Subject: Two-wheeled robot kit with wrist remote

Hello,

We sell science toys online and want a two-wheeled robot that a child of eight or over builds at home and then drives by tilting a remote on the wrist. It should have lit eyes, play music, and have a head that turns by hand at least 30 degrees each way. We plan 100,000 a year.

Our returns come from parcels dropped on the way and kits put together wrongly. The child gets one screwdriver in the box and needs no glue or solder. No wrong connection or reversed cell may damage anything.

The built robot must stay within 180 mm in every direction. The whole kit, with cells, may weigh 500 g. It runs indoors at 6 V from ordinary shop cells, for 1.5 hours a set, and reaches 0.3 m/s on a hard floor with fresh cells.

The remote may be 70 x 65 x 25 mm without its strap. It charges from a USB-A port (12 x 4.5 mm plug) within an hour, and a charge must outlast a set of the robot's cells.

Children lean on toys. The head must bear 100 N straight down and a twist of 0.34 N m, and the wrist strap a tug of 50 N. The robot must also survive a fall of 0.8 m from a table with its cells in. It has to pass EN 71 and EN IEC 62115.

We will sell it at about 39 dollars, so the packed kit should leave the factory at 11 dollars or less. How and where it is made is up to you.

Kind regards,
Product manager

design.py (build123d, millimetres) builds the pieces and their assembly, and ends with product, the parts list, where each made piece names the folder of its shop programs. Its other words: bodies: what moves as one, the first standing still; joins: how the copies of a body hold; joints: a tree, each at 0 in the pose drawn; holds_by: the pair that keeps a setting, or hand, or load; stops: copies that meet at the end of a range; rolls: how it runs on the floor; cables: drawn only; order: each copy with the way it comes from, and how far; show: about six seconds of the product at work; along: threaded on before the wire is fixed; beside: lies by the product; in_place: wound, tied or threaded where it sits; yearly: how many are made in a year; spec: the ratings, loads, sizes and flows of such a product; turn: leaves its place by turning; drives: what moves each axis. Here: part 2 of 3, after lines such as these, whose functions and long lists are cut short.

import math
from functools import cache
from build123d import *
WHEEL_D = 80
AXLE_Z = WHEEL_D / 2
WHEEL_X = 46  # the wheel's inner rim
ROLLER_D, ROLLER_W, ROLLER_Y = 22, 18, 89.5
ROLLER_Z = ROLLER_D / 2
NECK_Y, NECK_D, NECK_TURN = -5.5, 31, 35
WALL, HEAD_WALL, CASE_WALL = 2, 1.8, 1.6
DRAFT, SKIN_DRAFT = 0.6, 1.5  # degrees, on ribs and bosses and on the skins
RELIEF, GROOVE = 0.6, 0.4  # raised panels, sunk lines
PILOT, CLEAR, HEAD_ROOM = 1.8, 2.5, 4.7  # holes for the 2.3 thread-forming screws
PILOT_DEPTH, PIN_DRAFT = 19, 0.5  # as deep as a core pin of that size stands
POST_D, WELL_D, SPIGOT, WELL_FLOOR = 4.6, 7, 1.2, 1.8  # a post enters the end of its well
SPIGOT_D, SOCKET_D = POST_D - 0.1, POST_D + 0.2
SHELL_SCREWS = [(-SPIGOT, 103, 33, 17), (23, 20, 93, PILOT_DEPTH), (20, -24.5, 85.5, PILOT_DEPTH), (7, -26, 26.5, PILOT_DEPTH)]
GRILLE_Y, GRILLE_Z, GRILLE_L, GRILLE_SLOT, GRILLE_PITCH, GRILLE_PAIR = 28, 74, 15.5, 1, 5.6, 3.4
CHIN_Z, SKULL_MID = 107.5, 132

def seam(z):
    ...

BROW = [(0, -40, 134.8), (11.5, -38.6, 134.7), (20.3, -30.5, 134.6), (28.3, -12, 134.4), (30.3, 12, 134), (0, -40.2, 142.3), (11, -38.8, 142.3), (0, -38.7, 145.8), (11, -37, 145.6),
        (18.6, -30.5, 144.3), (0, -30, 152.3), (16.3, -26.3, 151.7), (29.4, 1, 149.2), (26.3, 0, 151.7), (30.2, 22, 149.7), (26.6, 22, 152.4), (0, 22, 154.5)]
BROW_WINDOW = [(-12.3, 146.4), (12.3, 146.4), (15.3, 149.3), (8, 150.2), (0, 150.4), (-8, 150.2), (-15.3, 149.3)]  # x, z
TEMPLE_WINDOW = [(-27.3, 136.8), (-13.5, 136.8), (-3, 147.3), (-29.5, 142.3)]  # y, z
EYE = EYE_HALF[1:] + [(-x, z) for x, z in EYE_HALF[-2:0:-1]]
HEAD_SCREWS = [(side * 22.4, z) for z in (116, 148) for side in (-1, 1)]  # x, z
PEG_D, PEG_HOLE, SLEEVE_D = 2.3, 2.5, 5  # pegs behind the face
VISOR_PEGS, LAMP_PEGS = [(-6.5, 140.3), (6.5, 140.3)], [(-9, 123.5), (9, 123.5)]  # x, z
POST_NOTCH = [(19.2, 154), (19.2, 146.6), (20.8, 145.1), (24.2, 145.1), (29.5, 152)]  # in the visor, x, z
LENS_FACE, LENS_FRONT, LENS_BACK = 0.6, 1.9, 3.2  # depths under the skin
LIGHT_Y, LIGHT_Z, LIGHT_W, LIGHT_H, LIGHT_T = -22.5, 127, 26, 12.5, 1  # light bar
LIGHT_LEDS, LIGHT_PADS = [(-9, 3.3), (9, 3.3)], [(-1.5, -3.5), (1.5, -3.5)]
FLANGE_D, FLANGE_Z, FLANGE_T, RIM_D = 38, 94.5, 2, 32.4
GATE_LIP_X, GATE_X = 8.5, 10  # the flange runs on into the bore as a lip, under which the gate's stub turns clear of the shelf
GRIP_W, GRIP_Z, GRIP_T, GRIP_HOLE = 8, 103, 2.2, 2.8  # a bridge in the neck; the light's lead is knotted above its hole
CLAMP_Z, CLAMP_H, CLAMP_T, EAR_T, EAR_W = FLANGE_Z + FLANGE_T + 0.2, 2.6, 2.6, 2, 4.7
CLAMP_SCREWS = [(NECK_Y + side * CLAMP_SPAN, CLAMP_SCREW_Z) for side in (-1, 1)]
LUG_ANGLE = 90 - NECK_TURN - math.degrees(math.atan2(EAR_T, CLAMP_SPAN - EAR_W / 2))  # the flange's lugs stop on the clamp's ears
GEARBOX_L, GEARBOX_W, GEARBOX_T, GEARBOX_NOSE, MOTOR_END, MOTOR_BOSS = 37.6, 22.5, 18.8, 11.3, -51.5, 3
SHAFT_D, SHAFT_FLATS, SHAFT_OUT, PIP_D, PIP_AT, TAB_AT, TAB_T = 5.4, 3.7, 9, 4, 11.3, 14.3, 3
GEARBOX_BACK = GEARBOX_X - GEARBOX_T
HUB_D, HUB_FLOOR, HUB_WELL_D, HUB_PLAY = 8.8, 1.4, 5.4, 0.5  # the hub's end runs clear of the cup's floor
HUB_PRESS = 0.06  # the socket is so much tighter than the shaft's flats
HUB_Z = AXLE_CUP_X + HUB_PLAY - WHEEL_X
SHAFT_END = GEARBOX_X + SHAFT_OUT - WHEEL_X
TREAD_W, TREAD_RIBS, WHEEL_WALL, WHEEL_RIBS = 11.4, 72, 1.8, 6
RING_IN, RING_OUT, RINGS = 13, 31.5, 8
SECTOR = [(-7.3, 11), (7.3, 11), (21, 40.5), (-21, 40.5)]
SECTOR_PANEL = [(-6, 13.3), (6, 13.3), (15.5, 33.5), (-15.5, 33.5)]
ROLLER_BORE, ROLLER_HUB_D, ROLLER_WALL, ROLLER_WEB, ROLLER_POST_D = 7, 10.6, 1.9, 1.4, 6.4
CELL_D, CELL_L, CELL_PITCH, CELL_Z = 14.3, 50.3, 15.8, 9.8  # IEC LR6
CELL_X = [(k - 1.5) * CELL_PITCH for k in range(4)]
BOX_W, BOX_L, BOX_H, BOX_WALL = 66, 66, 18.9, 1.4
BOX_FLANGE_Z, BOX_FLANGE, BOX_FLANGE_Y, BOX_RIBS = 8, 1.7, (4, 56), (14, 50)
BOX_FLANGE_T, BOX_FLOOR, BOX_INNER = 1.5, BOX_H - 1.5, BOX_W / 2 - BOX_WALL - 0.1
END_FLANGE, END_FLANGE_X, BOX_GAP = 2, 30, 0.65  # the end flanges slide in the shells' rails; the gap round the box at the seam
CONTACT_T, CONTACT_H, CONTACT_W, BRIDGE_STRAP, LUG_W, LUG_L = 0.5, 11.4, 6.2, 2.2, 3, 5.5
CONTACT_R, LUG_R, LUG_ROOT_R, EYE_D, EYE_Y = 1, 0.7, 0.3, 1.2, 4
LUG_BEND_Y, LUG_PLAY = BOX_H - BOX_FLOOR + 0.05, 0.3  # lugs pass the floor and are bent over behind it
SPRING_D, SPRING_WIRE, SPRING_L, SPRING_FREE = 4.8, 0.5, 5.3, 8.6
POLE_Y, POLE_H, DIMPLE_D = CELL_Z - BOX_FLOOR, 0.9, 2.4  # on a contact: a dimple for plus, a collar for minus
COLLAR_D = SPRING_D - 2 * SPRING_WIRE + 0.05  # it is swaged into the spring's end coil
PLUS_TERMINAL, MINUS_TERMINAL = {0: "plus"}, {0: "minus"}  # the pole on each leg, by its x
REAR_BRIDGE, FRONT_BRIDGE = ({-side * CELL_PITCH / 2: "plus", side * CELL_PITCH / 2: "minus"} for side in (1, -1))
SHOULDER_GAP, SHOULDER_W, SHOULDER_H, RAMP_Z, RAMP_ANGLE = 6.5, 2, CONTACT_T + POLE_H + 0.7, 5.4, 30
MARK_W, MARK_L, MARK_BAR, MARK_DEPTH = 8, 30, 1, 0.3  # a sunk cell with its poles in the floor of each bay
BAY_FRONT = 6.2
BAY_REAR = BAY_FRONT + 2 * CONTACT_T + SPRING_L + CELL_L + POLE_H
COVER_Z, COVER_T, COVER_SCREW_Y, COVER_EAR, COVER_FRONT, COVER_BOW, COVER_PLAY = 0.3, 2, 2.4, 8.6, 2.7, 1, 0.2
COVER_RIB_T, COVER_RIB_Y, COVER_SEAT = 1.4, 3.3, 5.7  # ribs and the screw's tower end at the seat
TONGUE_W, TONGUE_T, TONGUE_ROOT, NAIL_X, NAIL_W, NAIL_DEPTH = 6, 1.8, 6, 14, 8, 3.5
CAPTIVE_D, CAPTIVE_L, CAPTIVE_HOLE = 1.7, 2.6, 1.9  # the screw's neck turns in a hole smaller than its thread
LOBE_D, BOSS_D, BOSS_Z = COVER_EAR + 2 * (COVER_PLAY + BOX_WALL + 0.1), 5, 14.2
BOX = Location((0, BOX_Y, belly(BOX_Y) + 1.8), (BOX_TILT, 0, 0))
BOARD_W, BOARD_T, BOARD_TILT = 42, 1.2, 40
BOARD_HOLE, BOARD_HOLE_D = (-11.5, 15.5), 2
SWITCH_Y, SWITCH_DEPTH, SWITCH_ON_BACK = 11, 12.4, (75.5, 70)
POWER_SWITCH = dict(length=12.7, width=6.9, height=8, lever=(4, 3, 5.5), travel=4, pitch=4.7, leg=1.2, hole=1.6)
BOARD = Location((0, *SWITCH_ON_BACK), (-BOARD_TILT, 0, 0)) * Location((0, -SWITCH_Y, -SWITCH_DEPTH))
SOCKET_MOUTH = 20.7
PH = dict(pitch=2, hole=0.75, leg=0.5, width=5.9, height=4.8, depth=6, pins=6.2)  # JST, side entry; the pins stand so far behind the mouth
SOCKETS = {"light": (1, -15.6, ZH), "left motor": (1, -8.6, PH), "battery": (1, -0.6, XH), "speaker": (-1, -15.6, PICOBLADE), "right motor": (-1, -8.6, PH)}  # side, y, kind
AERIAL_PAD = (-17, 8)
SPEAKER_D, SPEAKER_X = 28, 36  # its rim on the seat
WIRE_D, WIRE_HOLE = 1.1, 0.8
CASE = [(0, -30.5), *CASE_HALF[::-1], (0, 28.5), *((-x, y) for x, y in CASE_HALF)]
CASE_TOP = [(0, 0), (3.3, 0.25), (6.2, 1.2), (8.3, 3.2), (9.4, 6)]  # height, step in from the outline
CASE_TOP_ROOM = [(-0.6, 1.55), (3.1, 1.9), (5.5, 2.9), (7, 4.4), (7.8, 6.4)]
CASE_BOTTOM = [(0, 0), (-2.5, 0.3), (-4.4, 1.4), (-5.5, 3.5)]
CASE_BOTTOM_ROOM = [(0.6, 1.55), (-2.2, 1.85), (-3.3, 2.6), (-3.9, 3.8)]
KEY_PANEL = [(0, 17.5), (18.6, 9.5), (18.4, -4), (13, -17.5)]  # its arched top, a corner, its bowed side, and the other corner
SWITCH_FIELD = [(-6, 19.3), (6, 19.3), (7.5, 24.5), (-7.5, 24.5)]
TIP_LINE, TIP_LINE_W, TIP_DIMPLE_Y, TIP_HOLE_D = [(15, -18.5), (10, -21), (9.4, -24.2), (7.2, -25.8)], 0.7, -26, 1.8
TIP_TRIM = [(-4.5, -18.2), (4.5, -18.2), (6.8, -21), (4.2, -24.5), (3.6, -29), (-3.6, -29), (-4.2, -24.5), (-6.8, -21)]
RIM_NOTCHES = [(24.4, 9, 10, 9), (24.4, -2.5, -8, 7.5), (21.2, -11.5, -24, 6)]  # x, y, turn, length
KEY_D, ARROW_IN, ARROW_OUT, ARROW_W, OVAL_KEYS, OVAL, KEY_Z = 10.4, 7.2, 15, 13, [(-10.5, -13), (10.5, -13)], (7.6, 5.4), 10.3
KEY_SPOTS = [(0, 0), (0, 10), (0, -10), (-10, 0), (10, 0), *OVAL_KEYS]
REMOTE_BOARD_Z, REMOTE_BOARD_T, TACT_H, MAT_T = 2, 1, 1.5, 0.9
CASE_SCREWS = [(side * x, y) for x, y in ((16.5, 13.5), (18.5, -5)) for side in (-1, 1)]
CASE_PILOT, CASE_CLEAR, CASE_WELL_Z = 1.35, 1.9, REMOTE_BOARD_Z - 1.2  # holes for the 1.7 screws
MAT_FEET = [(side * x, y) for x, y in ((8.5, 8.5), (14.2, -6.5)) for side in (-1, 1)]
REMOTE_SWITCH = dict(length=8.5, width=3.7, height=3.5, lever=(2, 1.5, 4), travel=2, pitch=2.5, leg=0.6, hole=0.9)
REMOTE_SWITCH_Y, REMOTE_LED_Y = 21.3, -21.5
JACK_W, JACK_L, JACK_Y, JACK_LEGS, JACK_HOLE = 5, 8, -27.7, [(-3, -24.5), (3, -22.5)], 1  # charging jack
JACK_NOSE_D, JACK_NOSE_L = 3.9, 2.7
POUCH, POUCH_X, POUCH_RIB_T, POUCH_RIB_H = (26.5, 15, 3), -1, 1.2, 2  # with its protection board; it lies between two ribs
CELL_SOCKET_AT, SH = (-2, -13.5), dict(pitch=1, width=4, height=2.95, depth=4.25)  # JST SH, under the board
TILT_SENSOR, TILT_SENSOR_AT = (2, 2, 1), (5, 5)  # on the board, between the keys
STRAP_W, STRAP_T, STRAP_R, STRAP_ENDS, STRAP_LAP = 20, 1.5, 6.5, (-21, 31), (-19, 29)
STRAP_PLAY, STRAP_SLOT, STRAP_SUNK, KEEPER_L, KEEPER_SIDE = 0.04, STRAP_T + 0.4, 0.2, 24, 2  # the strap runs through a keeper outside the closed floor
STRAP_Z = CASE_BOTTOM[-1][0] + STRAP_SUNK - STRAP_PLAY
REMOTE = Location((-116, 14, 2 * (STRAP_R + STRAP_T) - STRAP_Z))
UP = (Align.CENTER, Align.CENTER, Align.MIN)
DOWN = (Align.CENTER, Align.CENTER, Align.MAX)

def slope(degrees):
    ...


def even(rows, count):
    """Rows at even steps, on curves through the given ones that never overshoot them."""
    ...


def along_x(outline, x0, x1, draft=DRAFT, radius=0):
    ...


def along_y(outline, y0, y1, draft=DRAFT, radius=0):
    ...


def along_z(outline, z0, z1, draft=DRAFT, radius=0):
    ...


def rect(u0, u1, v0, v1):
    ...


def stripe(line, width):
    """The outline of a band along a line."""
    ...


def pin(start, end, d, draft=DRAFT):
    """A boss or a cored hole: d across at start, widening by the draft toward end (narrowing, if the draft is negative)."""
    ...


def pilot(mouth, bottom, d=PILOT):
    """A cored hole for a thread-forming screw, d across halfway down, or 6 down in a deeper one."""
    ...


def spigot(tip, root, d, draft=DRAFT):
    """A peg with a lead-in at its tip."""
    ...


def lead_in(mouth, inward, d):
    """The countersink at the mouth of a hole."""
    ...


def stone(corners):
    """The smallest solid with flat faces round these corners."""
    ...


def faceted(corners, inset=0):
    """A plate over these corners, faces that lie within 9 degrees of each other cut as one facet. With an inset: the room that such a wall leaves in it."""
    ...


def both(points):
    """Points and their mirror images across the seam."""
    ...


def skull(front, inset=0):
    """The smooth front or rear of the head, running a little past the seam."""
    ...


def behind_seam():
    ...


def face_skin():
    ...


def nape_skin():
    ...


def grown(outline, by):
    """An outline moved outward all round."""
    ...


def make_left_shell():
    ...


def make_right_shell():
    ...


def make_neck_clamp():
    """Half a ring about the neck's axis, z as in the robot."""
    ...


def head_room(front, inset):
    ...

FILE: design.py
def neck_bore():
    lip = rect(GATE_LIP_X, NECK_D / 2, FLANGE_Z - FLANGE_T, FLANGE_Z + FLANGE_T)
    with BuildPart() as bore:
        add(pin((0, NECK_Y, FLANGE_Z - 1), (0, NECK_Y, 112), NECK_D - 2 * HEAD_WALL, 0))
        add([along_y(lip, NECK_Y, NECK_Y + way * NECK_D / 2, -DRAFT) for way in (-1, 1)], mode=Mode.SUBTRACT)
    return bore.part


def neck(way):
    """The front (-1) or rear (1) half of the neck and its flange."""
    with BuildPart() as half:
        with BuildSketch(Plane.XY.offset(FLANGE_Z - 1)):
            with Locations((0, NECK_Y)):
                Circle(FLANGE_D / 2)
                Polygon((0, 0), *((side * 25 / slope(LUG_ANGLE), way * 25) for side in (way, -way)), align=None, mode=Mode.SUBTRACT)
                Circle(RIM_D / 2)
        extrude(amount=FLANGE_T + 2)
        add(along_y(rect(-25, 25, FLANGE_Z, FLANGE_Z + FLANGE_T), NECK_Y, NECK_Y + way * 25), mode=Mode.INTERSECT)
        add(pin((0, NECK_Y, FLANGE_Z + 1), (0, NECK_Y, CHIN_Z + 4), NECK_D, 0))
        add(behind_seam(), mode=Mode.INTERSECT if way > 0 else Mode.SUBTRACT)
    return half.part


def cord_grip(way):
    """The front (-1) or rear (1) half of the bridge in the neck."""
    with BuildPart() as half:
        add(along_y(rect(-GRIP_W / 2, GRIP_W / 2, GRIP_Z, GRIP_Z + GRIP_T), NECK_Y + way * (NECK_D / 2 - 1.4), NECK_Y))
        with Locations((0, NECK_Y, GRIP_Z + GRIP_T)):
            Hole(GRIP_HOLE / 2)
    return half.part


def post_end(z):
    return seam(z) + 1.8


def temple_window(side):
    return along_x(grown(TEMPLE_WINDOW, 1.2), side * 33, side * 15, 5)


def front_windows():
    return [along_y(grown(EYE, 0.3), -45, -14), along_y(grown(BROW_WINDOW, 0.3), -45, -23)]


def head_post(x, z):
    """A screw post, joined over its whole width to the nearest corner of the head."""
    corner = Vector(math.copysign(0.5, x), 0, math.copysign(0.9, z - SKULL_MID))
    with BuildPart() as post:
        with BuildSketch(Plane((x, post_end(z), z), x_dir=corner, z_dir=(0, -1, 0))):
            with Locations((3, 0)):
                SlotCenterToCenter(6, POST_D)
        extrude(amount=post_end(z) + 35, taper=-DRAFT)
    return post.part


def make_face_cover():
    with BuildPart() as room:
        add(head_room(True, HEAD_WALL))
        add([*(head_post(x, z) for x, z in HEAD_SCREWS), *(spigot((x, -34, z), (x, -42, z), PEG_D, 0) for x, z in VISOR_PEGS),
             *(spigot((x, LIGHT_Y + 2, z), (x, LIGHT_Y - 1, z), PEG_D, 0) for x, z in LAMP_PEGS), *(pin((x, LIGHT_Y - 0.2, z), (x, -42, z), PEG_HOLE) for x, z in LAMP_PEGS)], mode=Mode.SUBTRACT)
    with BuildPart() as face:
        add(face_skin())
        add(neck(-1))
        add(room.part, mode=Mode.SUBTRACT)
        add([spigot((x, post_end(z), z), (x, seam(z) - 2, z), SPIGOT_D) for x, z in HEAD_SCREWS])
        add([neck_bore(), *front_windows(), temple_window(-1), temple_window(1),
             *(along_y(rect(side * 23.2, side * 29, 123.1, 130.4), -23, -18.7, 3) for side in (-1, 1)),  # a pocket in each cheek
             *(pilot((x, post_end(z) + 0.1, z), (x, post_end(z) - (PILOT_DEPTH if z > SKULL_MID else 11), z)) for x, z in HEAD_SCREWS)], mode=Mode.SUBTRACT)
        add([lead_in((x, post_end(z), z), (0, -1, 0), PILOT + 0.1) for x, z in HEAD_SCREWS], mode=Mode.SUBTRACT)
        add(cord_grip(-1))
    return face.part


def head_wells(more=0):
    return [pin((x, post_end(z) + WELL_FLOOR - more, z), (x, 35, z), HEAD_ROOM + 2 * more) for x, z in HEAD_SCREWS]


def make_rear_cover():
    with BuildPart() as room:
        add(head_room(False, HEAD_WALL))
        add([pin((x, seam(z) - 4, z), (x, 35, z), WELL_D) for x, z in HEAD_SCREWS], mode=Mode.SUBTRACT)
    with BuildPart() as rear:
        add(nape_skin())
        add(neck(1))
        add(room.part, mode=Mode.SUBTRACT)
        add([neck_bore(), *head_wells(), *(pin((x, seam(z) - 4, z), (x, post_end(z) + deep, z), d, 0) for x, z in HEAD_SCREWS for deep, d in ((0, SOCKET_D), (3, CLEAR)))], mode=Mode.SUBTRACT)
        add(cord_grip(1))
    return rear.part


def visor_room(depth):
    """Behind the visor: the brow's facets, carried on downward."""
    with BuildPart() as room:
        with Locations((0, 0, 0), (0, 0, -3)):
            add(faceted(both(BROW), depth))
    return room.part


def visor_relief():
    """Behind the brow pane nothing is left of the band's top."""
    return along_y(rect(-20, 20, 146.3, 153), -24.2, 0, -DRAFT)


def make_visor():
    with BuildPart() as pane:  # fills the window over the brow
        add(faceted(both(BROW), LENS_FACE))
        add(along_y(grown(BROW_WINDOW, -0.15), -24, -45), mode=Mode.INTERSECT)
    with BuildPart() as visor:
        add(faceted(both(BROW), LENS_FRONT))
        add(along_y(rect(-35, 35, 136.5, 147.8), -2, -45), mode=Mode.INTERSECT)
        add(pane.part)
        add([visor_room(LENS_BACK), visor_relief(), *(along_y([(side * x, z) for x, z in POST_NOTCH], 0, -40, -DRAFT) for side in (-1, 1))], mode=Mode.SUBTRACT)
        add([pin((x, -33.3, z), (x, -36.9, z), SLEEVE_D) for x, z in VISOR_PEGS])
        add([pin((x, -30, z), (x, -42, z), PEG_HOLE, 0) for x, z in VISOR_PEGS], mode=Mode.SUBTRACT)
    return visor.part


def make_lamp_cover():
    with BuildPart() as pane:  # fills the eye strip
        add(along_y(grown(EYE, -0.1), -13, -45))
        add(skull(True, LENS_FACE), mode=Mode.INTERSECT)
    with BuildPart() as room:
        add(skull(True, LENS_BACK))
        add([pin((x, LIGHT_Y, z), (x, -40, z), SLEEVE_D) for x, z in LAMP_PEGS], mode=Mode.SUBTRACT)
    with BuildPart() as lamp:
        add(along_y([(-12, 119.8), (12, 119.8), (19.5, 126.5), (21, 134), (-21, 134), (-19.5, 126.5)], -12, -45))
        add(skull(True, LENS_FRONT), mode=Mode.INTERSECT)
        add(pane.part)
        add(room.part, mode=Mode.SUBTRACT)
        add([pilot((x, LIGHT_Y + 1, z), (x, -36, z), PEG_HOLE + 0.4) for x, z in LAMP_PEGS], mode=Mode.SUBTRACT)
    return lamp.part


def make_light_bar():
    with BuildPart() as bar:
        with BuildSketch():
            RectangleRounded(LIGHT_W, LIGHT_H, 1.5)
            with Locations(*((x, z - LIGHT_Z) for x, z in LAMP_PEGS)):
                Circle(PEG_HOLE / 2, mode=Mode.SUBTRACT)
            with Locations(*LIGHT_PADS):
                Circle(WIRE_HOLE / 2, mode=Mode.SUBTRACT)
        extrude(amount=LIGHT_T)
    return bar.part


# ================================================================ wheels
def wheel_face(r):
    """Height of the wheel's domed face at a radius."""
    return 13.9 - 1.7 * ((r - RING_IN) / (WHEEL_D / 2 - RING_IN)) ** 1.5 if r > RING_IN else 13.9


def wheel_layer(low, high, r_out):
    """A layer that follows the face, from low to high above it."""
    radii = (9, RING_IN, (RING_IN + r_out) / 2, r_out)
    with BuildPart() as layer:
        with BuildSketch(Plane.XZ):
            with BuildLine():
                for up in (low, high):
                    Line(*((r, wheel_face(r) + up) for r in radii[:2]))
                    ThreePointArc(*((r, wheel_face(r) + up) for r in radii[1:]))
                for r in (radii[0], radii[-1]):
                    Line((r, wheel_face(r) + low), (r, wheel_face(r) + high))
            make_face()
        revolve(axis=Axis.Z)
    return layer.part


def wheel_sector(outline, turn, low, high, r_out):
    with BuildPart() as sector:
        with Locations(Rot(0, 0, turn)):
            add(along_z(outline, 9, 17, 0, 1.5))
        add(wheel_layer(low, high, r_out), mode=Mode.INTERSECT)
    return sector.part


def make_drive_wheel():
    """Axis z, the face toward +z, the inner rim at z = 0."""
    r, lean = WHEEL_D / 2, TREAD_W * slope(DRAFT)
    step = (RING_OUT - RING_IN) / RINGS
    rings = [(x, wheel_face(x) - deep) for k in range(RINGS, 0, -1) for x, deep in ((RING_IN + k * step, 0), (RING_IN + k * step - 0.35, GROOVE), (RING_IN + k * step - 0.7, 0))]
    inner = [(x, wheel_face(x) - WHEEL_WALL - 0.1) for x in (RING_IN, 25, r - WHEEL_WALL - 0.5)]
    hub = HUB_D / 2 + (inner[0][1] - HUB_Z) * slope(0.5)
    with BuildPart() as wheel:
        with BuildSketch(Plane.XZ):
            with BuildLine():
                Polyline(inner[-1], (r - WHEEL_WALL - 0.3, 0), (r, 0), (r - lean, TREAD_W), (r - 1, wheel_face(r - 1)), *rings, (RING_IN, wheel_face(0)), (HUB_WELL_D / 2 + 0.6, wheel_face(0)), (HUB_WELL_D / 2 + 0.15, 12.3),
                         (HUB_WELL_D / 2, SHAFT_END + HUB_FLOOR), (CLEAR / 2, SHAFT_END + HUB_FLOOR), (CLEAR / 2, HUB_Z), (HUB_D / 2, HUB_Z), (hub, inner[0][1]), inner[0])
                ThreePointArc(*inner)
            make_face()
        revolve(axis=Axis.Z)
        for turn, rise, r_out in ((0, 0.15, r - 1.3), (180, 1, r - 0.9)):  # one sector lies flush, the other stands proud
            add(wheel_sector(grown(SECTOR, 1), turn, -0.55, 3, r + 1), mode=Mode.SUBTRACT)
            add(wheel_sector(SECTOR, turn, -0.8, rise, r_out))
            add(wheel_sector(SECTOR_PANEL, turn, rise - 0.5, 3, 29.5), mode=Mode.SUBTRACT)
        with BuildSketch(Plane.XY.offset(wheel_face(0))):
            RegularPolygon(6, 8, major_radius=False, rotation=22.5)
        extrude(amount=-0.6, taper=30, mode=Mode.SUBTRACT)
        with BuildSketch(Plane.XY.offset(HUB_Z)):  # a push fit on the TT shaft, 5.4 with flats 3.7 apart
            Circle(SHAFT_D / 2)
            Rectangle(SHAFT_FLATS - HUB_PRESS, SHAFT_D + 1, mode=Mode.INTERSECT)
        extrude(amount=SHAFT_END - HUB_Z, mode=Mode.SUBTRACT)
        chamfer(wheel.faces().sort_by(Axis.Z)[0].inner_wires()[0].edges(), 0.4)
        with PolarLocations(0, WHEEL_RIBS):
            add(stone([(x, side * half, z) for x in (HUB_D / 2 - 0.3, r - 1.6) for side in (-1, 1) for half, z in ((0.5, 3), (0.62, wheel_face(x) - 1.2))]))
        with PolarLocations(0, TREAD_RIBS, 180 / TREAD_RIBS):
            add(stone([(r - sink + dr, side * half, z) for z, sink in ((-0.5, 0), (TREAD_W + 1.5, 0.25)) for side in (-1, 1) for dr, half in ((-0.45, 0.3), (0.45, 1))]), mode=Mode.SUBTRACT)
    return wheel.part


def make_tail_wheel():
    """Axis z, drafted both ways from its middle."""
    hub, rim = ROLLER_HUB_D / 2, ROLLER_D / 2 - ROLLER_WALL
    with BuildPart() as roller:
        Cone(ROLLER_D / 2, ROLLER_D / 2 - ROLLER_W / 2 * slope(DRAFT), ROLLER_W / 2, align=(Align.CENTER, Align.CENTER, Align.MIN))
        fillet(roller.edges().group_by(Axis.Z)[-1], 0.6)
        with BuildSketch(Plane.XY.offset(ROLLER_W / 2)):
            Circle(rim)
            Circle(hub, mode=Mode.SUBTRACT)
            with PolarLocations(hub - ROLLER_WEB / 2 - 0.3, 4):
                Rectangle(ROLLER_WEB, 2 * rim, align=(Align.CENTER, Align.MIN), mode=Mode.SUBTRACT)
            Circle(ROLLER_BORE / 2 + 0.1)
        extrude(amount=-ROLLER_W / 2, taper=DRAFT, mode=Mode.SUBTRACT)
        mirror(about=Plane.XY)
    return roller.part


# ================================================================ battery box
PLATE_FRONT, PLATE_REAR = BAY_FRONT + CONTACT_T, BAY_REAR - CONTACT_T
REAR_PLACES = [Location((x, PLATE_REAR, BOX_FLOOR), (0, 0, 180)) for x in (-CELL_PITCH, CELL_PITCH)]
PLUS_PLACE, FRONT_PLACE, MINUS_PLACE = (Location((x, PLATE_FRONT, BOX_FLOOR)) for x in (CELL_X[0], 0, CELL_X[3]))
CONTACTS = [*((place, REAR_BRIDGE) for place in REAR_PLACES), (FRONT_PLACE, FRONT_BRIDGE), (PLUS_PLACE, PLUS_TERMINAL), (MINUS_PLACE, MINUS_TERMINAL)]
COVER_INSIDE, COVER_HALF, COVER_REAR = COVER_Z + COVER_T, BOX_INNER - COVER_PLAY, BAY_REAR - COVER_PLAY
TONGUE_X = (-CELL_PITCH, CELL_PITCH)


def tongue_windows():
    return [along_y(rect(x - TONGUE_W / 2 - 0.3, x + TONGUE_W / 2 + 0.3, COVER_INSIDE, COVER_INSIDE + TONGUE_T + 0.4), BOX_L + 1, BAY_REAR - 0.5, 0) for x in TONGUE_X]


def cover_ribs(gap=0):
    """The outlines of the cover's ribs: between the cells, along both sides, and across the front."""
    half, side = COVER_RIB_T / 2 + gap, COVER_HALF - COVER_RIB_T / 2
    return [*(rect(x - half, x + half, COVER_RIB_Y - gap, COVER_REAR - 0.6) for x in (-side, -CELL_PITCH, 0, CELL_PITCH, side)),
            rect(-side - half, side + half, COVER_RIB_Y - gap, COVER_RIB_Y + COVER_RIB_T + gap)]


def front_pocket():
    """Cores out the box's front rim and its lobe from above."""
    top, floor = BOX_FLANGE_Z + 2, COVER_SEAT + COVER_PLAY + BOX_WALL
    with BuildPart() as pocket:
        add(pin((0, COVER_SCREW_Y, top), (0, COVER_SCREW_Y, floor), LOBE_D - 2 * BOX_WALL, -DRAFT))
        split(bisect_by=Plane.XZ.offset(-COVER_SCREW_Y))
        add(along_z(rect(-BOX_INNER, BOX_INNER, BOX_WALL, BAY_FRONT - 1.8), top, floor))
    return pocket.part

def shoulder(side, start):
    """A shoulder beside a plus contact, in the contact's place; its ramp begins at this depth in the box."""
    rise = start + SHOULDER_H / slope(RAMP_ANGLE)
    profile = [(-0.6, start - 0.6 / slope(RAMP_ANGLE)), (SHOULDER_H, rise), (SHOULDER_H, BOX_FLOOR + 0.5), (-0.6, BOX_FLOOR + 0.5)]
    lean = lambda z: (BOX_FLOOR - z) * slope(DRAFT)
    return stone([(side * x, y - CONTACT_T + (lean(CELL_Z) - lean(z)), z - BOX_FLOOR) for y, z in profile for x in (SHOULDER_GAP / 2 + lean(z), SHOULDER_GAP / 2 + SHOULDER_W - lean(z))])


def cell_mark():
    """A cell's outline, its pip toward +y, with a plus and a minus left standing in it."""
    sign, pole = MARK_W / 2, MARK_L / 2 - MARK_W / 2
    with BuildSketch() as mark:
        Rectangle(MARK_W, MARK_L)
        with Locations((0, MARK_L / 2)):
            Rectangle(sign, sign)
        with Locations((0, -pole), (0, pole)):
            Rectangle(sign, MARK_BAR, mode=Mode.SUBTRACT)
        with Locations((0, pole)):
            Rectangle(MARK_BAR, sign, mode=Mode.SUBTRACT)
    return mark.sketch


def make_battery_box():
    half, top, deep = BOX_W / 2, BOX_FLANGE_Z + BOX_FLANGE_T, COVER_SEAT + COVER_PLAY
    screw = lambda z: (0, COVER_SCREW_Y, z)
    lean = BOX_FLOOR * slope(DRAFT)
    with BuildPart() as box:
        for z in (0, top):
            add([along_z(rect(-half, half, 0, BOX_L), BOX_FLANGE_Z, z, radius=1.5), pin(screw(BOX_FLANGE_Z), screw(z), LOBE_D, -DRAFT)])
        add(along_z(rect(-half - BOX_FLANGE, half + BOX_FLANGE, *BOX_FLANGE_Y), BOX_FLANGE_Z, top, 0, 1))
        add(along_z(rect(-END_FLANGE_X, END_FLANGE_X, -END_FLANGE, BOX_L + END_FLANGE), BOX_FLANGE_Z, top, 0, 1.5))
        add(along_z(rect(-half + 0.1, half - 0.1, BAY_FRONT - 1.7, BOX_L - 0.6), top, BOX_H, radius=1.5))
        add([along_z(rect(-BOX_INNER, BOX_INNER, BOX_WALL, BAY_REAR), 0, COVER_INSIDE), along_z(rect(-BOX_INNER, BOX_INNER, BOX_WALL, COVER_RIB_Y + 1), 0, deep),
             *(along_z(outline, 0, deep) for outline in cover_ribs(COVER_PLAY)), pin(screw(0), screw(deep), COVER_EAR + 2 * COVER_PLAY + 0.1, -DRAFT), front_pocket()], mode=Mode.SUBTRACT)
        with BuildSketch(Plane.XY.offset(COVER_SEAT)):  # the screw's boss, joined to the wall
            with Locations(Location((0, COVER_SCREW_Y + BOSS_D / 2), 90)):
                SlotCenterToCenter(BOSS_D, BOSS_D)
        extrude(amount=BOSS_Z - COVER_SEAT, taper=DRAFT)
        add([along_z(rect(-BOX_INNER, BOX_INNER, BAY_FRONT - lean, BAY_REAR + lean), 0, BOX_FLOOR), pilot(screw(COVER_SEAT), screw(BOSS_Z - BOX_WALL)), *tongue_windows(),
             *(along_z(rect(x - NAIL_W / 2, x + NAIL_W / 2, -1, BOX_WALL + 1), 0, NAIL_DEPTH) for x in (-NAIL_X, NAIL_X))], mode=Mode.SUBTRACT)  # a nail gets under the cover at these notches
        add(lead_in(screw(COVER_SEAT), (0, 0, 1), PILOT + 0.1), mode=Mode.SUBTRACT)
        for x in (-CELL_PITCH, 0, CELL_PITCH):  # partitions
            add(along_z(rect(x - 0.55, x + 0.55, BAY_FRONT + 2, BAY_REAR - 2), BOX_FLOOR + 0.5, 8.4, 0.5))
        for place, legs in CONTACTS:
            for x, pole in legs.items():
                with Locations(place * Pos(x, 0)):
                    if pole == "plus":  # toward a bridge's middle the shoulder begins behind the strap
                        add([shoulder(side, RAMP_Z + (BRIDGE_STRAP + 1.2 if side * x < 0 else 0)) for side in (-1, 1)])
                    with Locations((0, -CONTACT_T)):  # a slot for the lug
                        Box(LUG_W + 2 * LUG_PLAY, CONTACT_T + LUG_PLAY, 2, align=(Align.CENTER, Align.MIN, Align.MIN), mode=Mode.SUBTRACT)
        with BuildSketch(Plane.XY.offset(BOX_FLOOR)):
            with Locations(*(Location((x, (BAY_FRONT + BAY_REAR) / 2), 0 if k % 2 else 180) for k, x in enumerate(CELL_X))):
                add(cell_mark())
        extrude(amount=MARK_DEPTH, mode=Mode.SUBTRACT)
    return box.part


def cover_well(more=0):
    return pin((0, COVER_SCREW_Y, COVER_SEAT - WELL_FLOOR + more), (0, COVER_SCREW_Y, -1), HEAD_ROOM + 2 * more)


def make_battery_cover():
    """Bowed at the front, with an ear for its screw. Its ribs carry the cells to the screw and the tongues."""
    with BuildPart() as cover:
        with BuildSketch(Plane.XY.offset(COVER_Z)) as plan:
            with BuildLine():
                Polyline((-COVER_HALF, COVER_FRONT), (-COVER_HALF, COVER_REAR), (COVER_HALF, COVER_REAR), (COVER_HALF, COVER_FRONT))
                ThreePointArc((COVER_HALF, COVER_FRONT), (0, COVER_FRONT - COVER_BOW), (-COVER_HALF, COVER_FRONT))
            make_face()
            fillet(plan.vertices(), 0.5)
            with Locations((0, COVER_SCREW_Y)):
                Circle(COVER_EAR / 2)
        extrude(amount=COVER_T, dir=(0, 0, 1))
        add([along_z(outline, COVER_INSIDE, COVER_SEAT) for outline in cover_ribs()])
        add(pin((0, COVER_SCREW_Y, COVER_INSIDE), (0, COVER_SCREW_Y, COVER_SEAT), COVER_EAR, -DRAFT))
        add([along_z(rect(x - TONGUE_W / 2, x + TONGUE_W / 2, COVER_REAR - TONGUE_ROOT, BOX_L - 0.2), COVER_INSIDE, COVER_INSIDE + TONGUE_T, radius=0.6) for x in TONGUE_X])
        add(cover_well(), mode=Mode.SUBTRACT)
        with Locations((0, COVER_SCREW_Y, COVER_SEAT)):
            Hole(CAPTIVE_HOLE / 2)
        with BuildSketch(Plane.XY.offset(COVER_Z)):  # grip for a finger
            with Locations((0, 13)), GridLocations(1, 2.4, 1, 3):
                SlotOverall(16, 1.1)
        extrude(amount=GROOVE, mode=Mode.SUBTRACT)
    return cover.part


def contact_outline(legs):
    """The corners (x, y, radius) of a flat contact. Each leg ends in a lug toward +y; a strap joins two legs at their other ends."""
    leg = [(CONTACT_W / 2, BRIDGE_STRAP - CONTACT_H, CONTACT_R), (CONTACT_W / 2, 0, CONTACT_R), (LUG_W / 2, 0, LUG_ROOT_R), (LUG_W / 2, LUG_L, LUG_R)]
    top = [(x + side * dx, y, r) for x in sorted(legs, reverse=True) for side in (1, -1) for dx, y, r in leg[::side]]
    return [(top[-1][0], -CONTACT_H, CONTACT_R), (top[0][0], -CONTACT_H, CONTACT_R), *top[1:-1]]


def contact_blank(legs):
    """A contact as it leaves the die; its poles stand out toward -z. A terminal has an eye for its wire."""
    corners = contact_outline(legs)
    with BuildPart() as blank:
        with BuildSketch() as plan:
            Polygon(*(corner[:2] for corner in corners), align=None)
            for x, y, r in corners:
                fillet(plan.vertices().sort_by_distance((x, y))[0], r)
            if len(legs) == 1:
                with Locations((0, EYE_Y)):
                    Circle(EYE_D / 2, mode=Mode.SUBTRACT)
        extrude(amount=CONTACT_T)
        for x, pole in legs.items():
            on_axis = lambda z: (x, POLE_Y, z)
            if pole == "plus":
                add(pin(on_axis(-POLE_H), on_axis(0), DIMPLE_D, 45))
                add(pin(on_axis(CONTACT_T - POLE_H), on_axis(CONTACT_T), DIMPLE_D, 45), mode=Mode.SUBTRACT)
            else:
                add(pin(on_axis(-POLE_H), on_axis(0), COLLAR_D, 0))
                add(pin(on_axis(-POLE_H), on_axis(CONTACT_T), COLLAR_D - CONTACT_T, 0), mode=Mode.SUBTRACT)
    return blank.part


LUG_START = LUG_BEND_Y - CONTACT_T
LUG_ARC = math.pi / 2 * 1.5 * CONTACT_T
EYE_Z = LUG_START + LUG_ARC - EYE_Y - CONTACT_T  # once the lug is bent


def bent_over(legs):
    """A contact with its lugs bent toward -z, at a radius of its thickness."""
    tip_l = LUG_L - LUG_START - LUG_ARC
    with BuildPart() as bent:
        add(contact_blank(legs))
        for x in legs:
            with Locations((x, LUG_START)):
                Box(LUG_W + 1, LUG_L, 2, align=(Align.CENTER, Align.MIN, Align.CENTER), mode=Mode.SUBTRACT)
            with BuildSketch(Plane.XZ.offset(-LUG_START)):
                with Locations((x, CONTACT_T / 2)):
                    Rectangle(LUG_W, CONTACT_T)
            revolve(axis=Axis((0, LUG_START, -CONTACT_T), (-1, 0, 0)), revolution_arc=90)
            with BuildSketch(Plane.XZ.offset(-LUG_BEND_Y)) as tip:
                with Locations((x, -CONTACT_T - tip_l / 2)):
                    Rectangle(LUG_W, tip_l)
                fillet(tip.vertices().group_by(Axis.Y)[0], LUG_R)
                if len(legs) == 1:
                    with Locations((x, EYE_Z)):
                        Circle(EYE_D / 2, mode=Mode.SUBTRACT)
            extrude(amount=-CONTACT_T)
    return bent.part


def make_contact_bridge():
    return bent_over(REAR_BRIDGE)


def make_front_bridge():
    return bent_over(FRONT_BRIDGE)


def make_terminal():
    return bent_over(PLUS_TERMINAL)


def make_spring_terminal():
    return bent_over(MINUS_TERMINAL)


def make_contact_spring():
    with BuildPart() as spring:
        with BuildSketch():
            Circle(SPRING_D / 2)
            Circle(SPRING_D / 2 - SPRING_WIRE, mode=Mode.SUBTRACT)
        extrude(amount=SPRING_L)
    return spring.part


# ================================================================ main board
def socket_place(name):
    """A socket's place on the board; its mouth, +y, looks at the nearer edge."""
    side, y, kind = SOCKETS[name]
    return Location((side * (SOCKET_MOUTH - kind["pins"]), y, BOARD_T), (0, 0, -90 * side))


def make_main_board():
    pins = [([tuple((socket_place(name) * Pos(k * kind["pitch"] / 2, 0)).position)[:2] for k in (-1, 1)], kind["hole"]) for name, (*_, kind) in SOCKETS.items()]
    with BuildPart() as board:
        with BuildSketch():
            RectangleRounded(BOARD_W, BOARD_W, 1)
            for spots, d in (([BOARD_HOLE], BOARD_HOLE_D), ([AERIAL_PAD], WIRE_HOLE), ([(0, SWITCH_Y + k * POWER_SWITCH["pitch"]) for k in (-1, 0, 1)], POWER_SWITCH["hole"]), *pins):
                with Locations(*spots):
                    Circle(d / 2, mode=Mode.SUBTRACT)
        extrude(amount=BOARD_T)
    return board.part


# ================================================================ remote
def case_outline(step):
    """Points round the remote, a step in from its widest outline."""
    curve = Edge.make_spline([Vector(*p) for p in CASE], periodic=True)
    return [curve.position_at(k / 32) - curve.tangent_at(k / 32).cross(Vector(0, 0, 1)) * step for k in range(32)]


def case_body(rows):
    return Solid.make_loft([Wire([Edge.make_spline([p + Vector(0, 0, z) for p in case_outline(step)], periodic=True, parameters=list(range(33)))]) for z, step in even(rows, 16)])


def keys(gap=0):
    with BuildSketch() as faces:
        Circle(KEY_D / 2 + gap)
        with Locations(*OVAL_KEYS):
            Ellipse(OVAL[0] / 2 + gap, OVAL[1] / 2 + gap)
        with BuildSketch(mode=Mode.PRIVATE) as arrow:
            Polygon(*grown([(ARROW_IN, -ARROW_W / 2), (ARROW_OUT, 0), (ARROW_IN, ARROW_W / 2)], gap), align=None)
            fillet(arrow.vertices(), 1 + gap)
        with PolarLocations(0, 4):
            add(arrow.sketch)
    return faces.sketch


def jack_hole():
    return pin((0, JACK_Y + 1, 0), (0, JACK_Y - 5, 0), JACK_NOSE_D + 0.4, 0)


def make_remote_top():
    top, ceiling = CASE_TOP[-1][0], CASE_TOP_ROOM[-1][0]
    with BuildPart() as relief:
        add(along_z(TIP_TRIM, 4, 12))
        add(case_body([(z + 0.4, step - 0.4) for z, step in CASE_TOP]), mode=Mode.INTERSECT)
    with BuildPart() as notches:
        for x, y, turn, length in RIM_NOTCHES:
            with Locations(*(Location((side * x, y, 0), (0, 0, side * turn)) for side in (-1, 1))):
                add(along_z(rect(-2.4, 2.4, -length / 2, length / 2), 12, 3.6, 2))
        add([along_z(SWITCH_FIELD, 12, 5, 2, 1.5), *(along_z(stripe([(side * x, y) for x, y in TIP_LINE], TIP_LINE_W), 5, 12, 0) for side in (-1, 1))])
        add(case_body([(z - GROOVE, step + GROOVE) for z, step in CASE_TOP]), mode=Mode.SUBTRACT)
    with BuildSketch(Plane.XY.offset(top - GROOVE)) as panel:
        crown, corner, bow, foot = KEY_PANEL
        with BuildLine():
            ThreePointArc(corner, bow, foot)
            mirror(about=Plane.YZ)
            ThreePointArc(corner, crown, (-corner[0], corner[1]))
            Line(foot, (-foot[0], foot[1]))
        make_face()
        fillet(panel.vertices(), 3)
    with BuildPart() as case:
        add(case_body(CASE_TOP))
        add(relief.part)
        add([*notches.solids(), case_body(CASE_TOP_ROOM), pin((0, TIP_DIMPLE_Y, top - 1), (0, TIP_DIMPLE_Y, top + 2), TIP_HOLE_D, 0)], mode=Mode.SUBTRACT)
        extrude(panel.sketch, amount=1, dir=(0, 0, 1), mode=Mode.SUBTRACT)
        add([pin((x, y, REMOTE_BOARD_Z + REMOTE_BOARD_T), (x, y, ceiling + 0.4), 3.6) for x, y in CASE_SCREWS])
        add([*(pin((x, y, 0), (x, y, 7.4), CASE_PILOT, 0) for x, y in CASE_SCREWS), jack_hole()], mode=Mode.SUBTRACT)
        add([lead_in((x, y, REMOTE_BOARD_Z + REMOTE_BOARD_T), (0, 0, 1), CASE_PILOT) for x, y in CASE_SCREWS], mode=Mode.SUBTRACT)
        with BuildSketch(Plane.XY.offset(5)):
            add(keys(0.2))
            with Locations((0, REMOTE_SWITCH_Y)):
                Rectangle(REMOTE_SWITCH["lever"][0] + REMOTE_SWITCH["travel"] + 0.8, REMOTE_SWITCH["lever"][1] + 1)
            with Locations((0, REMOTE_LED_Y)):
                Circle(TIP_HOLE_D / 2)
        extrude(amount=6, mode=Mode.SUBTRACT)
    return case.part


def strap_tunnel(way):
    """The strap's way through the keeper, from the middle toward -y or +y."""
    return along_y(rect(-STRAP_W / 2 - 0.5, STRAP_W / 2 + 0.5, STRAP_Z - STRAP_SLOT, STRAP_Z + STRAP_PLAY), 0, way * 50, -DRAFT)


def case_wells():
    return [pin((x, y, CASE_WELL_Z), (x, y, -7), 3.6) for x, y in CASE_SCREWS]


def make_remote_bottom():
    """Its underside is."""
    floor, inside, half = CASE_BOTTOM[-1][0], CASE_BOTTOM_ROOM[-1][0], STRAP_W / 2 + 0.5 + KEEPER_SIDE
    with BuildPart() as keeper:
        add(along_z(rect(-half, half, -KEEPER_L / 2, KEEPER_L / 2), floor + 0.5, STRAP_Z - STRAP_SLOT - CASE_WALL - 0.1, 1, 1.5))
        fillet(keeper.edges().group_by(Axis.Z)[0], 1)
    with BuildPart() as case:
        add(case_body(CASE_BOTTOM))
        add(case_body(CASE_BOTTOM_ROOM), mode=Mode.SUBTRACT)
        add([keeper.part, *(pin((x, y, REMOTE_BOARD_Z), (x, y, floor + 0.8), 5.8) for x, y in CASE_SCREWS)])
        with BuildSketch(Plane.XY.offset(inside - 0.2)):
            with Locations((POUCH_X, 0)), GridLocations(1, POUCH[1] + 1 + POUCH_RIB_T, 1, 2):
                Rectangle(POUCH[0] - 4, POUCH_RIB_T)
        extrude(amount=POUCH_RIB_H + 0.2, taper=DRAFT)
        add([strap_tunnel(-1), strap_tunnel(1), *case_wells(), jack_hole(), *(pin((x, y, -1), (x, y, 3), CASE_CLEAR, 0) for x, y in CASE_SCREWS)], mode=Mode.SUBTRACT)
    return case.part


def make_keypad():
    """Seven keys on one mat, a plunger under each."""
    ceiling, board = CASE_TOP_ROOM[-1][0], REMOTE_BOARD_Z + REMOTE_BOARD_T
    with BuildPart() as pad:
        with BuildSketch(Plane.XY.offset(ceiling)) as mat:
            Polygon(*((side * x, y) for side in (1, -1) for x, y in ((12.5, -16.6), (15.2, -13), (15.8, -9), (15.8, 7), (8, 16))[::side]), align=None)
            fillet(mat.vertices(), 2)
        extrude(amount=-MAT_T)
        with BuildSketch(Plane.XY.offset(ceiling)):
            add(keys())
        extrude(amount=KEY_Z - ceiling)
        fillet(pad.edges().group_by(Axis.Z)[-1], 0.5)
        add([pin((x, y, board + TACT_H + 0.25), (x, y, ceiling - 0.1), 3, 2) for x, y in KEY_SPOTS])
        add([pin((x, y, board), (x, y, ceiling - 0.1), 2, 2) for x, y in MAT_FEET])
    return pad.part


def remote_board_outline():
    return [(round(p.X, 1), round(p.Y, 1)) for p in case_outline(2.4)]


def make_remote_board():
    with BuildPart() as board:
        with BuildSketch():
            Polygon(*remote_board_outline(), align=None)
            for spots, d in ((CASE_SCREWS, CASE_CLEAR), (JACK_LEGS, JACK_HOLE), ([(k * REMOTE_SWITCH["pitch"], REMOTE_SWITCH_Y) for k in (-1, 0, 1)], REMOTE_SWITCH["hole"])):
                with Locations(*spots):
                    Circle(d / 2, mode=Mode.SUBTRACT)
        extrude(amount=REMOTE_BOARD_T)
    return board.part


def make_strap():
    """A loop whose ends lap under the wrist."""
    (y0, y1), (lap0, lap1) = STRAP_ENDS, STRAP_LAP
    with BuildPart() as strap:
        with BuildSketch(Plane.YZ):
            with BuildLine():
                ends = []
                for deep in (0, STRAP_T):
                    top, outer, inner = STRAP_Z - deep, STRAP_Z - 2 * (STRAP_R + STRAP_T) + deep, STRAP_Z - 2 * STRAP_R - STRAP_T + deep + STRAP_PLAY
                    Line((lap0, outer), (y1, outer))
                    ThreePointArc((y1, outer), (y1 + (top - outer) / 2, (top + outer) / 2), (y1, top))
                    Line((y1, top), (y0, top))
                    ThreePointArc((y0, top), (y0 - (top - inner) / 2, (top + inner) / 2), (y0, inner))
                    Line((y0, inner), (lap1, inner))
                    ends.append(((lap0, outer), (lap1, inner)))
                for a, b in zip(*ends):
                    Line(a, b)
            make_face()
        extrude(amount=STRAP_W / 2, both=True)
    return strap.part


# ================================================================ bought parts
def turned(profile):
    with BuildPart() as piece:
        with BuildSketch(Plane.XZ):
            Polygon(*profile, align=None)
        revolve(axis=Axis.Z)
    return piece.part


def make_screw(d, length):
    """Pan head with a cross recess, for plastics."""
    with BuildPart() as screw:
        add(turned([(0, -length), (0.1 * d, -length), (d / 2, 0.8 * d - length), (d / 2, 0), (0.95 * d, 0), (0.95 * d, 0.48 * d), (0.63 * d, 0.83 * d), (0, 0.83 * d)]))
        with BuildSketch(Plane.XY.offset(0.83 * d)):
            Rectangle(d, 0.22 * d)
            Rectangle(0.22 * d, d)
        extrude(amount=-0.45 * d, mode=Mode.SUBTRACT)
    return screw.part


def make_captive_screw():
    with BuildPart() as screw:
        add(make_screw(2.3, 8))
        with BuildSketch():
            Circle(CLEAR / 2)
            Circle(CAPTIVE_D / 2, mode=Mode.SUBTRACT)
        extrude(amount=-CAPTIVE_L, mode=Mode.SUBTRACT)
    return screw.part


def make_cell():
    r = CELL_D / 2
    return turned([(0, 0), (r - 0.4, 0), (r, 0.5), (r, CELL_L - 1.7), (r - 0.4, CELL_L - 1.2), (2.55, CELL_L - 1.2), (2.55, CELL_L), (0, CELL_L)])


# The gear motor's frame: its back lies on z = 0, the shaft points to +z, the motor lies toward -x.
MOTOR_AXIS = Plane.YZ.shift_origin((0, 0, GEARBOX_T / 2))
CRADLE_END, CAP_START, MOTOR_TABS, MOTOR_TAB_H = -38, -45, [(y, GEARBOX_T / 2 - 2) for y in (-7, 7)], 0.8  # y, z on the cap's end


def motor_section(x, d, flats):
    with BuildSketch(MOTOR_AXIS.offset(x)) as section:
        Circle(d / 2)
        Rectangle(d + 1, flats, mode=Mode.INTERSECT)
    return section.sketch


def make_gearbox():
    rear = GEARBOX_NOSE - GEARBOX_L
    with BuildPart() as box:
        with Locations((GEARBOX_NOSE - GEARBOX_L / 2, 0, 0)):
            Box(GEARBOX_L, GEARBOX_W, GEARBOX_T, align=UP)
        fillet(box.edges().filter_by(Axis.Z).group_by(Axis.X)[-1], 5)
        extrude(motor_section(rear, GEARBOX_W - 0.2, 17.4), amount=CRADLE_END - rear)
        extrude(motor_section(rear, 20.2, 15.1), amount=CRADLE_END - rear, mode=Mode.SUBTRACT)
        with BuildSketch(Plane.XY.offset((GEARBOX_T - TAB_T) / 2)):  # nose tab
            with Locations((TAB_AT - 2, 0)):
                SlotOverall(9.4, 5.4)
            with Locations((TAB_AT, 0)):
                Circle(1.55, mode=Mode.SUBTRACT)
        extrude(amount=TAB_T)
        with Locations((0, 0, GEARBOX_T)):
            Cylinder(4.5, 0.8, align=UP)
            with Locations((-PIP_AT, 0)):
                Cylinder(PIP_D / 2, 2.5, align=UP)
            with Locations((-32, 0, -0.8)):  # the strap's hook
                Box(3, 5, 2.2, align=UP)
            with Locations((-22, -5.7), (-22, 5.7)):  # heads of the case screws
                Cylinder(2, 1.8, align=DOWN, mode=Mode.SUBTRACT)
                with Locations((0, 0, -0.5)):
                    Cylinder(1.7, 1.3, align=DOWN)
                    Box(2, 0.5, 0.7, align=DOWN, mode=Mode.SUBTRACT)
                    Box(0.5, 2, 0.7, align=DOWN, mode=Mode.SUBTRACT)
        with Locations((0, 0, 1.5)):
            Cylinder(SHAFT_D / 2 + 0.05, GEARBOX_T, align=UP, mode=Mode.SUBTRACT)
    return box.part


def make_motor():
    with BuildPart() as can:
        extrude(motor_section(CAP_START, 20.2, 15.1), amount=GEARBOX_NOSE - GEARBOX_L - CAP_START)
    return can.part


def make_motor_cap():
    with BuildPart() as cap:
        extrude(motor_section(MOTOR_END, 20.6, 15.6), amount=CAP_START - MOTOR_END)
        chamfer(cap.faces().sort_by(Axis.X)[0].edges(), 1)
        add(pin((MOTOR_END, 0, GEARBOX_T / 2), (MOTOR_END - MOTOR_BOSS, 0, GEARBOX_T / 2), 9, 0))
        with Locations(*((MOTOR_END, y, z) for y, z in MOTOR_TABS)):
            Box(2 * MOTOR_TAB_H, 2, 0.4)
    return cap.part


def make_output_shaft():
    with BuildPart() as shaft:
        with Locations((0, 0, 1.6)):
            Cylinder(SHAFT_D / 2, GEARBOX_T + SHAFT_OUT - 1.6, align=UP)
        with Locations((0, 0, GEARBOX_T + SHAFT_OUT)):
            with GridLocations(1, SHAFT_FLATS + 2, 1, 2):
                Box(SHAFT_D, 2, SHAFT_OUT - 1, align=DOWN, mode=Mode.SUBTRACT)
            Cylinder(PILOT / 2, 7, align=DOWN, mode=Mode.SUBTRACT)
    return shaft.part


def make_speaker_basket():
    """The rim's front lies on z = 0 and the sound goes to +z."""
    r = SPEAKER_D / 2
    with BuildPart() as basket:
        add(turned([(0, -2.6), (11, -2.6), (r - 2.8, -0.6), (r - 2, -0.6), (r - 2, 0), (r, 0), (r, -1.1), (r - 2.3, -1.1), (11.4, -3.1), (6.75, -3.1), (6.75, -4.5), (6.25, -5), (0, -5)]))
        with PolarLocations(8.9, 6):
            Cylinder(1.1, 20, mode=Mode.SUBTRACT)
        with Locations((0, -8.9, -3.1)):  # terminal board
            Box(5.2, 3.6, 0.6, align=DOWN)
    return basket.part


def make_speaker_cone():
    line = [(SPEAKER_D / 2 - 2, -0.6), (11.2, -0.6), (10.2, -0.4), (9.2, -0.6), (4.9, -2), (2.5, -1.1), (0, -0.8)]
    return turned(line + [(r, z + 0.25) for r, z in line[::-1]])


def make_switch_body(length, width, height, lever, travel, pitch, leg, hole):
    with BuildPart() as body:
        Box(length, width, height, align=UP)
        with Locations((0, 0, height)):
            Box(lever[0] + travel, lever[1] + 0.2, 1, align=DOWN, mode=Mode.SUBTRACT)
        with GridLocations(pitch, 1, 3, 1):
            Box(leg, 0.4, 2.6, align=DOWN)
    return body.part


def make_switch_lever(height, lever, travel, **_):
    with BuildPart() as knob:
        with Locations((-travel / 2, 0, height - 0.95)):
            Box(lever[0], lever[1], lever[2] + 0.95, align=UP)
    return knob.part


def make_socket(pitch, leg, width, height, depth, pins, **_):
    """JST S2B-PH-K, S2B-XH-A or S2B-ZR, or Molex 53048-0210: the pins stand on the x axis, the mouth looks to +y."""
    with BuildPart() as socket:
        with Locations((0, pins - depth / 2, 0)):
            Box(width, depth, height, align=UP)
        with Locations((0, pins - depth / 2 + 0.6, 0.6)):
            Box(width - 1, depth - 1, height - 1.2, align=UP, mode=Mode.SUBTRACT)
            Box(1.2, depth - 1, height, align=UP, mode=Mode.SUBTRACT)  # keyway
        with GridLocations(pitch, 1, 2, 1), Locations((0, 0, height / 2 + 0.2)):
            Box(leg, leg, height / 2 + 2.8, align=DOWN)
            Box(leg, pins - depth + 0.5, leg, align=(Align.CENTER, Align.MIN, Align.MAX))
    return socket.part


def make_plug(width, height, depth, pins, **_):
    """JST PHR-2, XHP-2 or ZHR-2, or Molex 51021-0200, in its socket's frame."""
    with BuildPart() as plug:
        with Locations((0, pins - depth / 2 + 1, 0.6)):
            Box(width - 0.98, depth - 0.2, height - 1.2, align=UP)
            Box(1, depth - 0.2, height - 0.6, align=UP)  # key
        with Locations((0, pins + 1.1, 0.3)):
            Box(width - 0.1, 1.4, height - 0.3, align=UP)
    return plug.part


def make_cell_socket():
    """JST SM02B-SRSS-TB: it lies on z = 0, the mouth looks to +y."""
    with BuildPart() as socket:
        Box(SH["width"], SH["depth"], SH["height"], align=UP)
        with Locations((0, 1, 0.5)):
            Box(SH["width"] - 1, SH["depth"], SH["height"] - 1, align=UP, mode=Mode.SUBTRACT)
    return socket.part


def make_cell_plug():
    """JST SHR-02V-S, in its socket's frame."""
    with BuildPart() as plug:
        with Locations((0, 1, 0.5)):
            Box(SH["width"] - 0.98, SH["depth"], SH["height"] - 1, align=UP)
        with Locations((0, SH["depth"] / 2 + 1, 0.15)):
            Box(SH["width"], 1.6, SH["height"] - 0.15, align=UP)
    return plug.part


def make_tilt_sensor():
    with BuildPart() as sensor:
        Box(*TILT_SENSOR, align=UP)
    return sensor.part


def make_jack():
    """It hangs under the board, its mouth toward -y."""
    with BuildPart() as jack:
        with Locations((0, JACK_Y + JACK_L / 2, 0)):
            Box(JACK_W, JACK_L, 2 * REMOTE_BOARD_Z)
        add(pin((0, JACK_Y, 0), (0, JACK_Y - JACK_NOSE_L, 0), JACK_NOSE_D, 0))
        add(pin((0, JACK_Y - JACK_NOSE_L, 0), (0, JACK_Y + 6, 0), 2.6, 0), mode=Mode.SUBTRACT)
        add(pin((0, JACK_Y, 0), (0, JACK_Y + 6, 0), 0.7, 0))
        with Locations(*((x, y, 0.6) for x, y in JACK_LEGS)):
            Box(0.3, 0.8, 3, align=UP)
            Box(1.4, 0.8, 0.4, align=UP)
    return jack.part


def make_pouch_cell():
    with BuildPart() as cell:
        Box(*POUCH, align=UP)
        fillet(cell.edges().filter_by(Axis.X), 0.9)
    return cell.part


def make_charger_housing():
    with BuildPart() as housing:
        Box(17, 33, 8, align=UP)
        fillet(housing.edges().filter_by(Axis.Y), 2)
        add(pin((0, 16.5, 4), (0, 22.5, 4), 6.5, -10))
    return housing.part


def make_usb_plug():
    """USB-A, 12 x 4.5."""
    with BuildPart() as plug:
        with Locations((0, -22.75, 4)):
            Box(12, 12.5, 4.5)
            with Locations((0, -1, 0.9)):
                Box(11.3, 11, 2, mode=Mode.SUBTRACT)
            with Locations((-3, 0, 2), (3, 0, 2)):
                Box(2.5, 2, 1, mode=Mode.SUBTRACT)
    return plug.part


def make_barrel_grip():
    with BuildPart() as grip:
        add([pin((-6, 0, 3.5), (5, 0, 3.5), 7, 0), pin((0, 0, 3.5), (0, 13, 3.5), 6.6, -6)])
    return grip.part


def make_barrel_tip():
    return turned([(0, 0), (1.25, 0), (1.25, 9), (0.4, 9), (0.4, 2), (0, 2)])


def make_driver_handle():
    with BuildPart() as handle:
        add(turned([(0, 0), (4.5, 0), (5.8, 1.5), (5.8, 6), (6.75, 8), (6.75, 33), (4.3, 41), (4.3, 48), (5.6, 50), (5.6, 52), (0, 52)]))
        with PolarLocations(7.4, 6), Locations((0, 0, 5)):
            Cylinder(1.7, 34, align=UP, mode=Mode.SUBTRACT)
    return handle.part


def make_driver_blade():
    with BuildPart() as blade:
        add(turned([(0, 52), (1.5, 52), (1.5, 125), (0.4, 128), (0, 128)]))
        with PolarLocations(1.3, 4, 45), Locations(Location((0, 0, 122), (0, 0, 45))):
            Box(1.3, 1.3, 7, align=UP, mode=Mode.SUBTRACT)
    return blade.part


# ================================================================ places
SIDES = (1, -1)  # left, right
MOTORS = [Plane((side * GEARBOX_BACK, 0, AXLE_Z), x_dir=(0, 0, -1), z_dir=(side, 0, 0)).location for side in SIDES]
WHEELS = [Plane((side * WHEEL_X, 0, AXLE_Z), x_dir=(0, side, 0), z_dir=(side, 0, 0)).location for side in SIDES]
SPEAKER = Plane((-SPEAKER_X, GRILLE_Y, GRILLE_Z), x_dir=(0, -1, 0), z_dir=(-1, 0, 0)).location
LIGHT = Location((0, LIGHT_Y + LIGHT_T, LIGHT_Z), (90, 0, 0))
SWITCH = BOARD * Location((0, SWITCH_Y, BOARD_T), (0, 0, 90))
CASE_SWITCH = REMOTE * Location((0, REMOTE_SWITCH_Y, REMOTE_BOARD_Z + REMOTE_BOARD_T))
CELL_SOCKET = REMOTE * Plane((*CELL_SOCKET_AT, REMOTE_BOARD_Z), x_dir=(0, 1, 0), z_dir=(0, 0, -1)).location
CHARGER, BARREL = Location((-99, 88, 0)), Location((-128, 66, 0))
DRIVER = Location((-76, 11, 0), (-93.2, 0, 0)) * Pos(0, -6.75, -33)
FROM_RIGHT, FROM_BEHIND, FROM_BELOW = (0, -90, 0), (-90, 0, 0), (180, 0, 0)
CELLS = [Location((x, PLATE_FRONT + SPRING_L, CELL_Z), (-90, 0, 0)) if k % 2 else Location((x, PLATE_REAR - SPRING_L, CELL_Z), (90, 0, 0)) for k, x in enumerate(CELL_X)]


def upright(plate):
    return BOX * plate * Rot(90, 0, 0)

def at(frame, *point):
    return [round(v, 3) for v in (frame * Pos(*point)).position]


def way(frame, *direction):
    return [round(v, 5) for v in (frame * Pos(*direction)).position - frame.position]


if __name__ == "__main__":
    long_screw, tab_screw, wheel_screw, case_screw = make_screw(2.3, 8), make_screw(3, 10), make_screw(2.3, 6), make_screw(1.7, 6)
    wheel, gearbox, motor, motor_cap, output_shaft = make_drive_wheel(), make_gearbox(), make_motor(), make_motor_cap(), make_output_shaft()
    bridge, spring, cell, socket, plug = make_contact_bridge(), make_contact_spring(), make_cell(), make_socket(**PH), make_plug(**PH)
    assembly = Compound(children=[
        Location() * make_left_shell(),  # Left shell-1
        Location() * make_right_shell(),  # Right shell-1
        *[Location((x - WELL_FLOOR, y, z), FROM_RIGHT) * long_screw for x, y, z, _ in SHELL_SCREWS],  # Shell screw
        Location() * make_face_cover(),  # Face cover-1
        Location() * make_rear_cover(),  # Rear cover-1
        Location() * make_visor(),  # Visor-1
        Location() * make_lamp_cover(),  # Lamp cover-1
        LIGHT * make_light_bar(),  # Light bar-1
        *[Location((x, post_end(z) + WELL_FLOOR, z), FROM_BEHIND) * long_screw for x, z in HEAD_SCREWS],  # Head screw
        Location((0, NECK_Y, 0)) * make_neck_clamp(),  # Neck clamp-1
        *[Location((-EAR_T, y, z), FROM_RIGHT) * long_screw for y, z in CLAMP_SCREWS],  # Clamp screw
        *[place * gearbox for place in MOTORS],  # Gearbox
        *[place * motor for place in MOTORS],  # Motor
        *[place * motor_cap for place in MOTORS],  # Motor cap
        *[place * output_shaft for place in MOTORS],  # Output shaft
        *[place * Location((TAB_AT, 0, (GEARBOX_T - TAB_T) / 2), FROM_BELOW) * tab_screw for place in MOTORS],  # Motor screw
        *[place * wheel for place in WHEELS],  # Drive wheel
        *[place * Pos(0, 0, SHAFT_END + HUB_FLOOR) * wheel_screw for place in WHEELS],  # Wheel screw
        Location((0, ROLLER_Y, ROLLER_Z), (0, 90, 0)) * make_tail_wheel(),  # Tail wheel-1
        BOX * make_battery_box(),  # Battery box-1
        BOX * make_battery_cover(),  # Battery cover-1
        BOX * Location((0, COVER_SCREW_Y, COVER_SEAT - WELL_FLOOR), FROM_BELOW) * make_captive_screw(),  # Cover screw-1
        *[upright(place) * bridge for place in REAR_PLACES],  # Contact bridge
        upright(FRONT_PLACE) * make_front_bridge(),  # Front bridge-1
        upright(PLUS_PLACE) * make_terminal(),  # Terminal-1
        upright(MINUS_PLACE) * make_spring_terminal(),  # Spring terminal-1
        *[BOX * place * Pos(0, 0, -SPRING_L) * spring for place in CELLS],  # Contact spring
        *[BOX * place * cell for place in CELLS],  # Cell
        BOARD * make_main_board(),  # Main board-1
        SWITCH * make_switch_body(**POWER_SWITCH),  # Power switch-1
        SWITCH * make_switch_lever(**POWER_SWITCH),  # Power lever-1
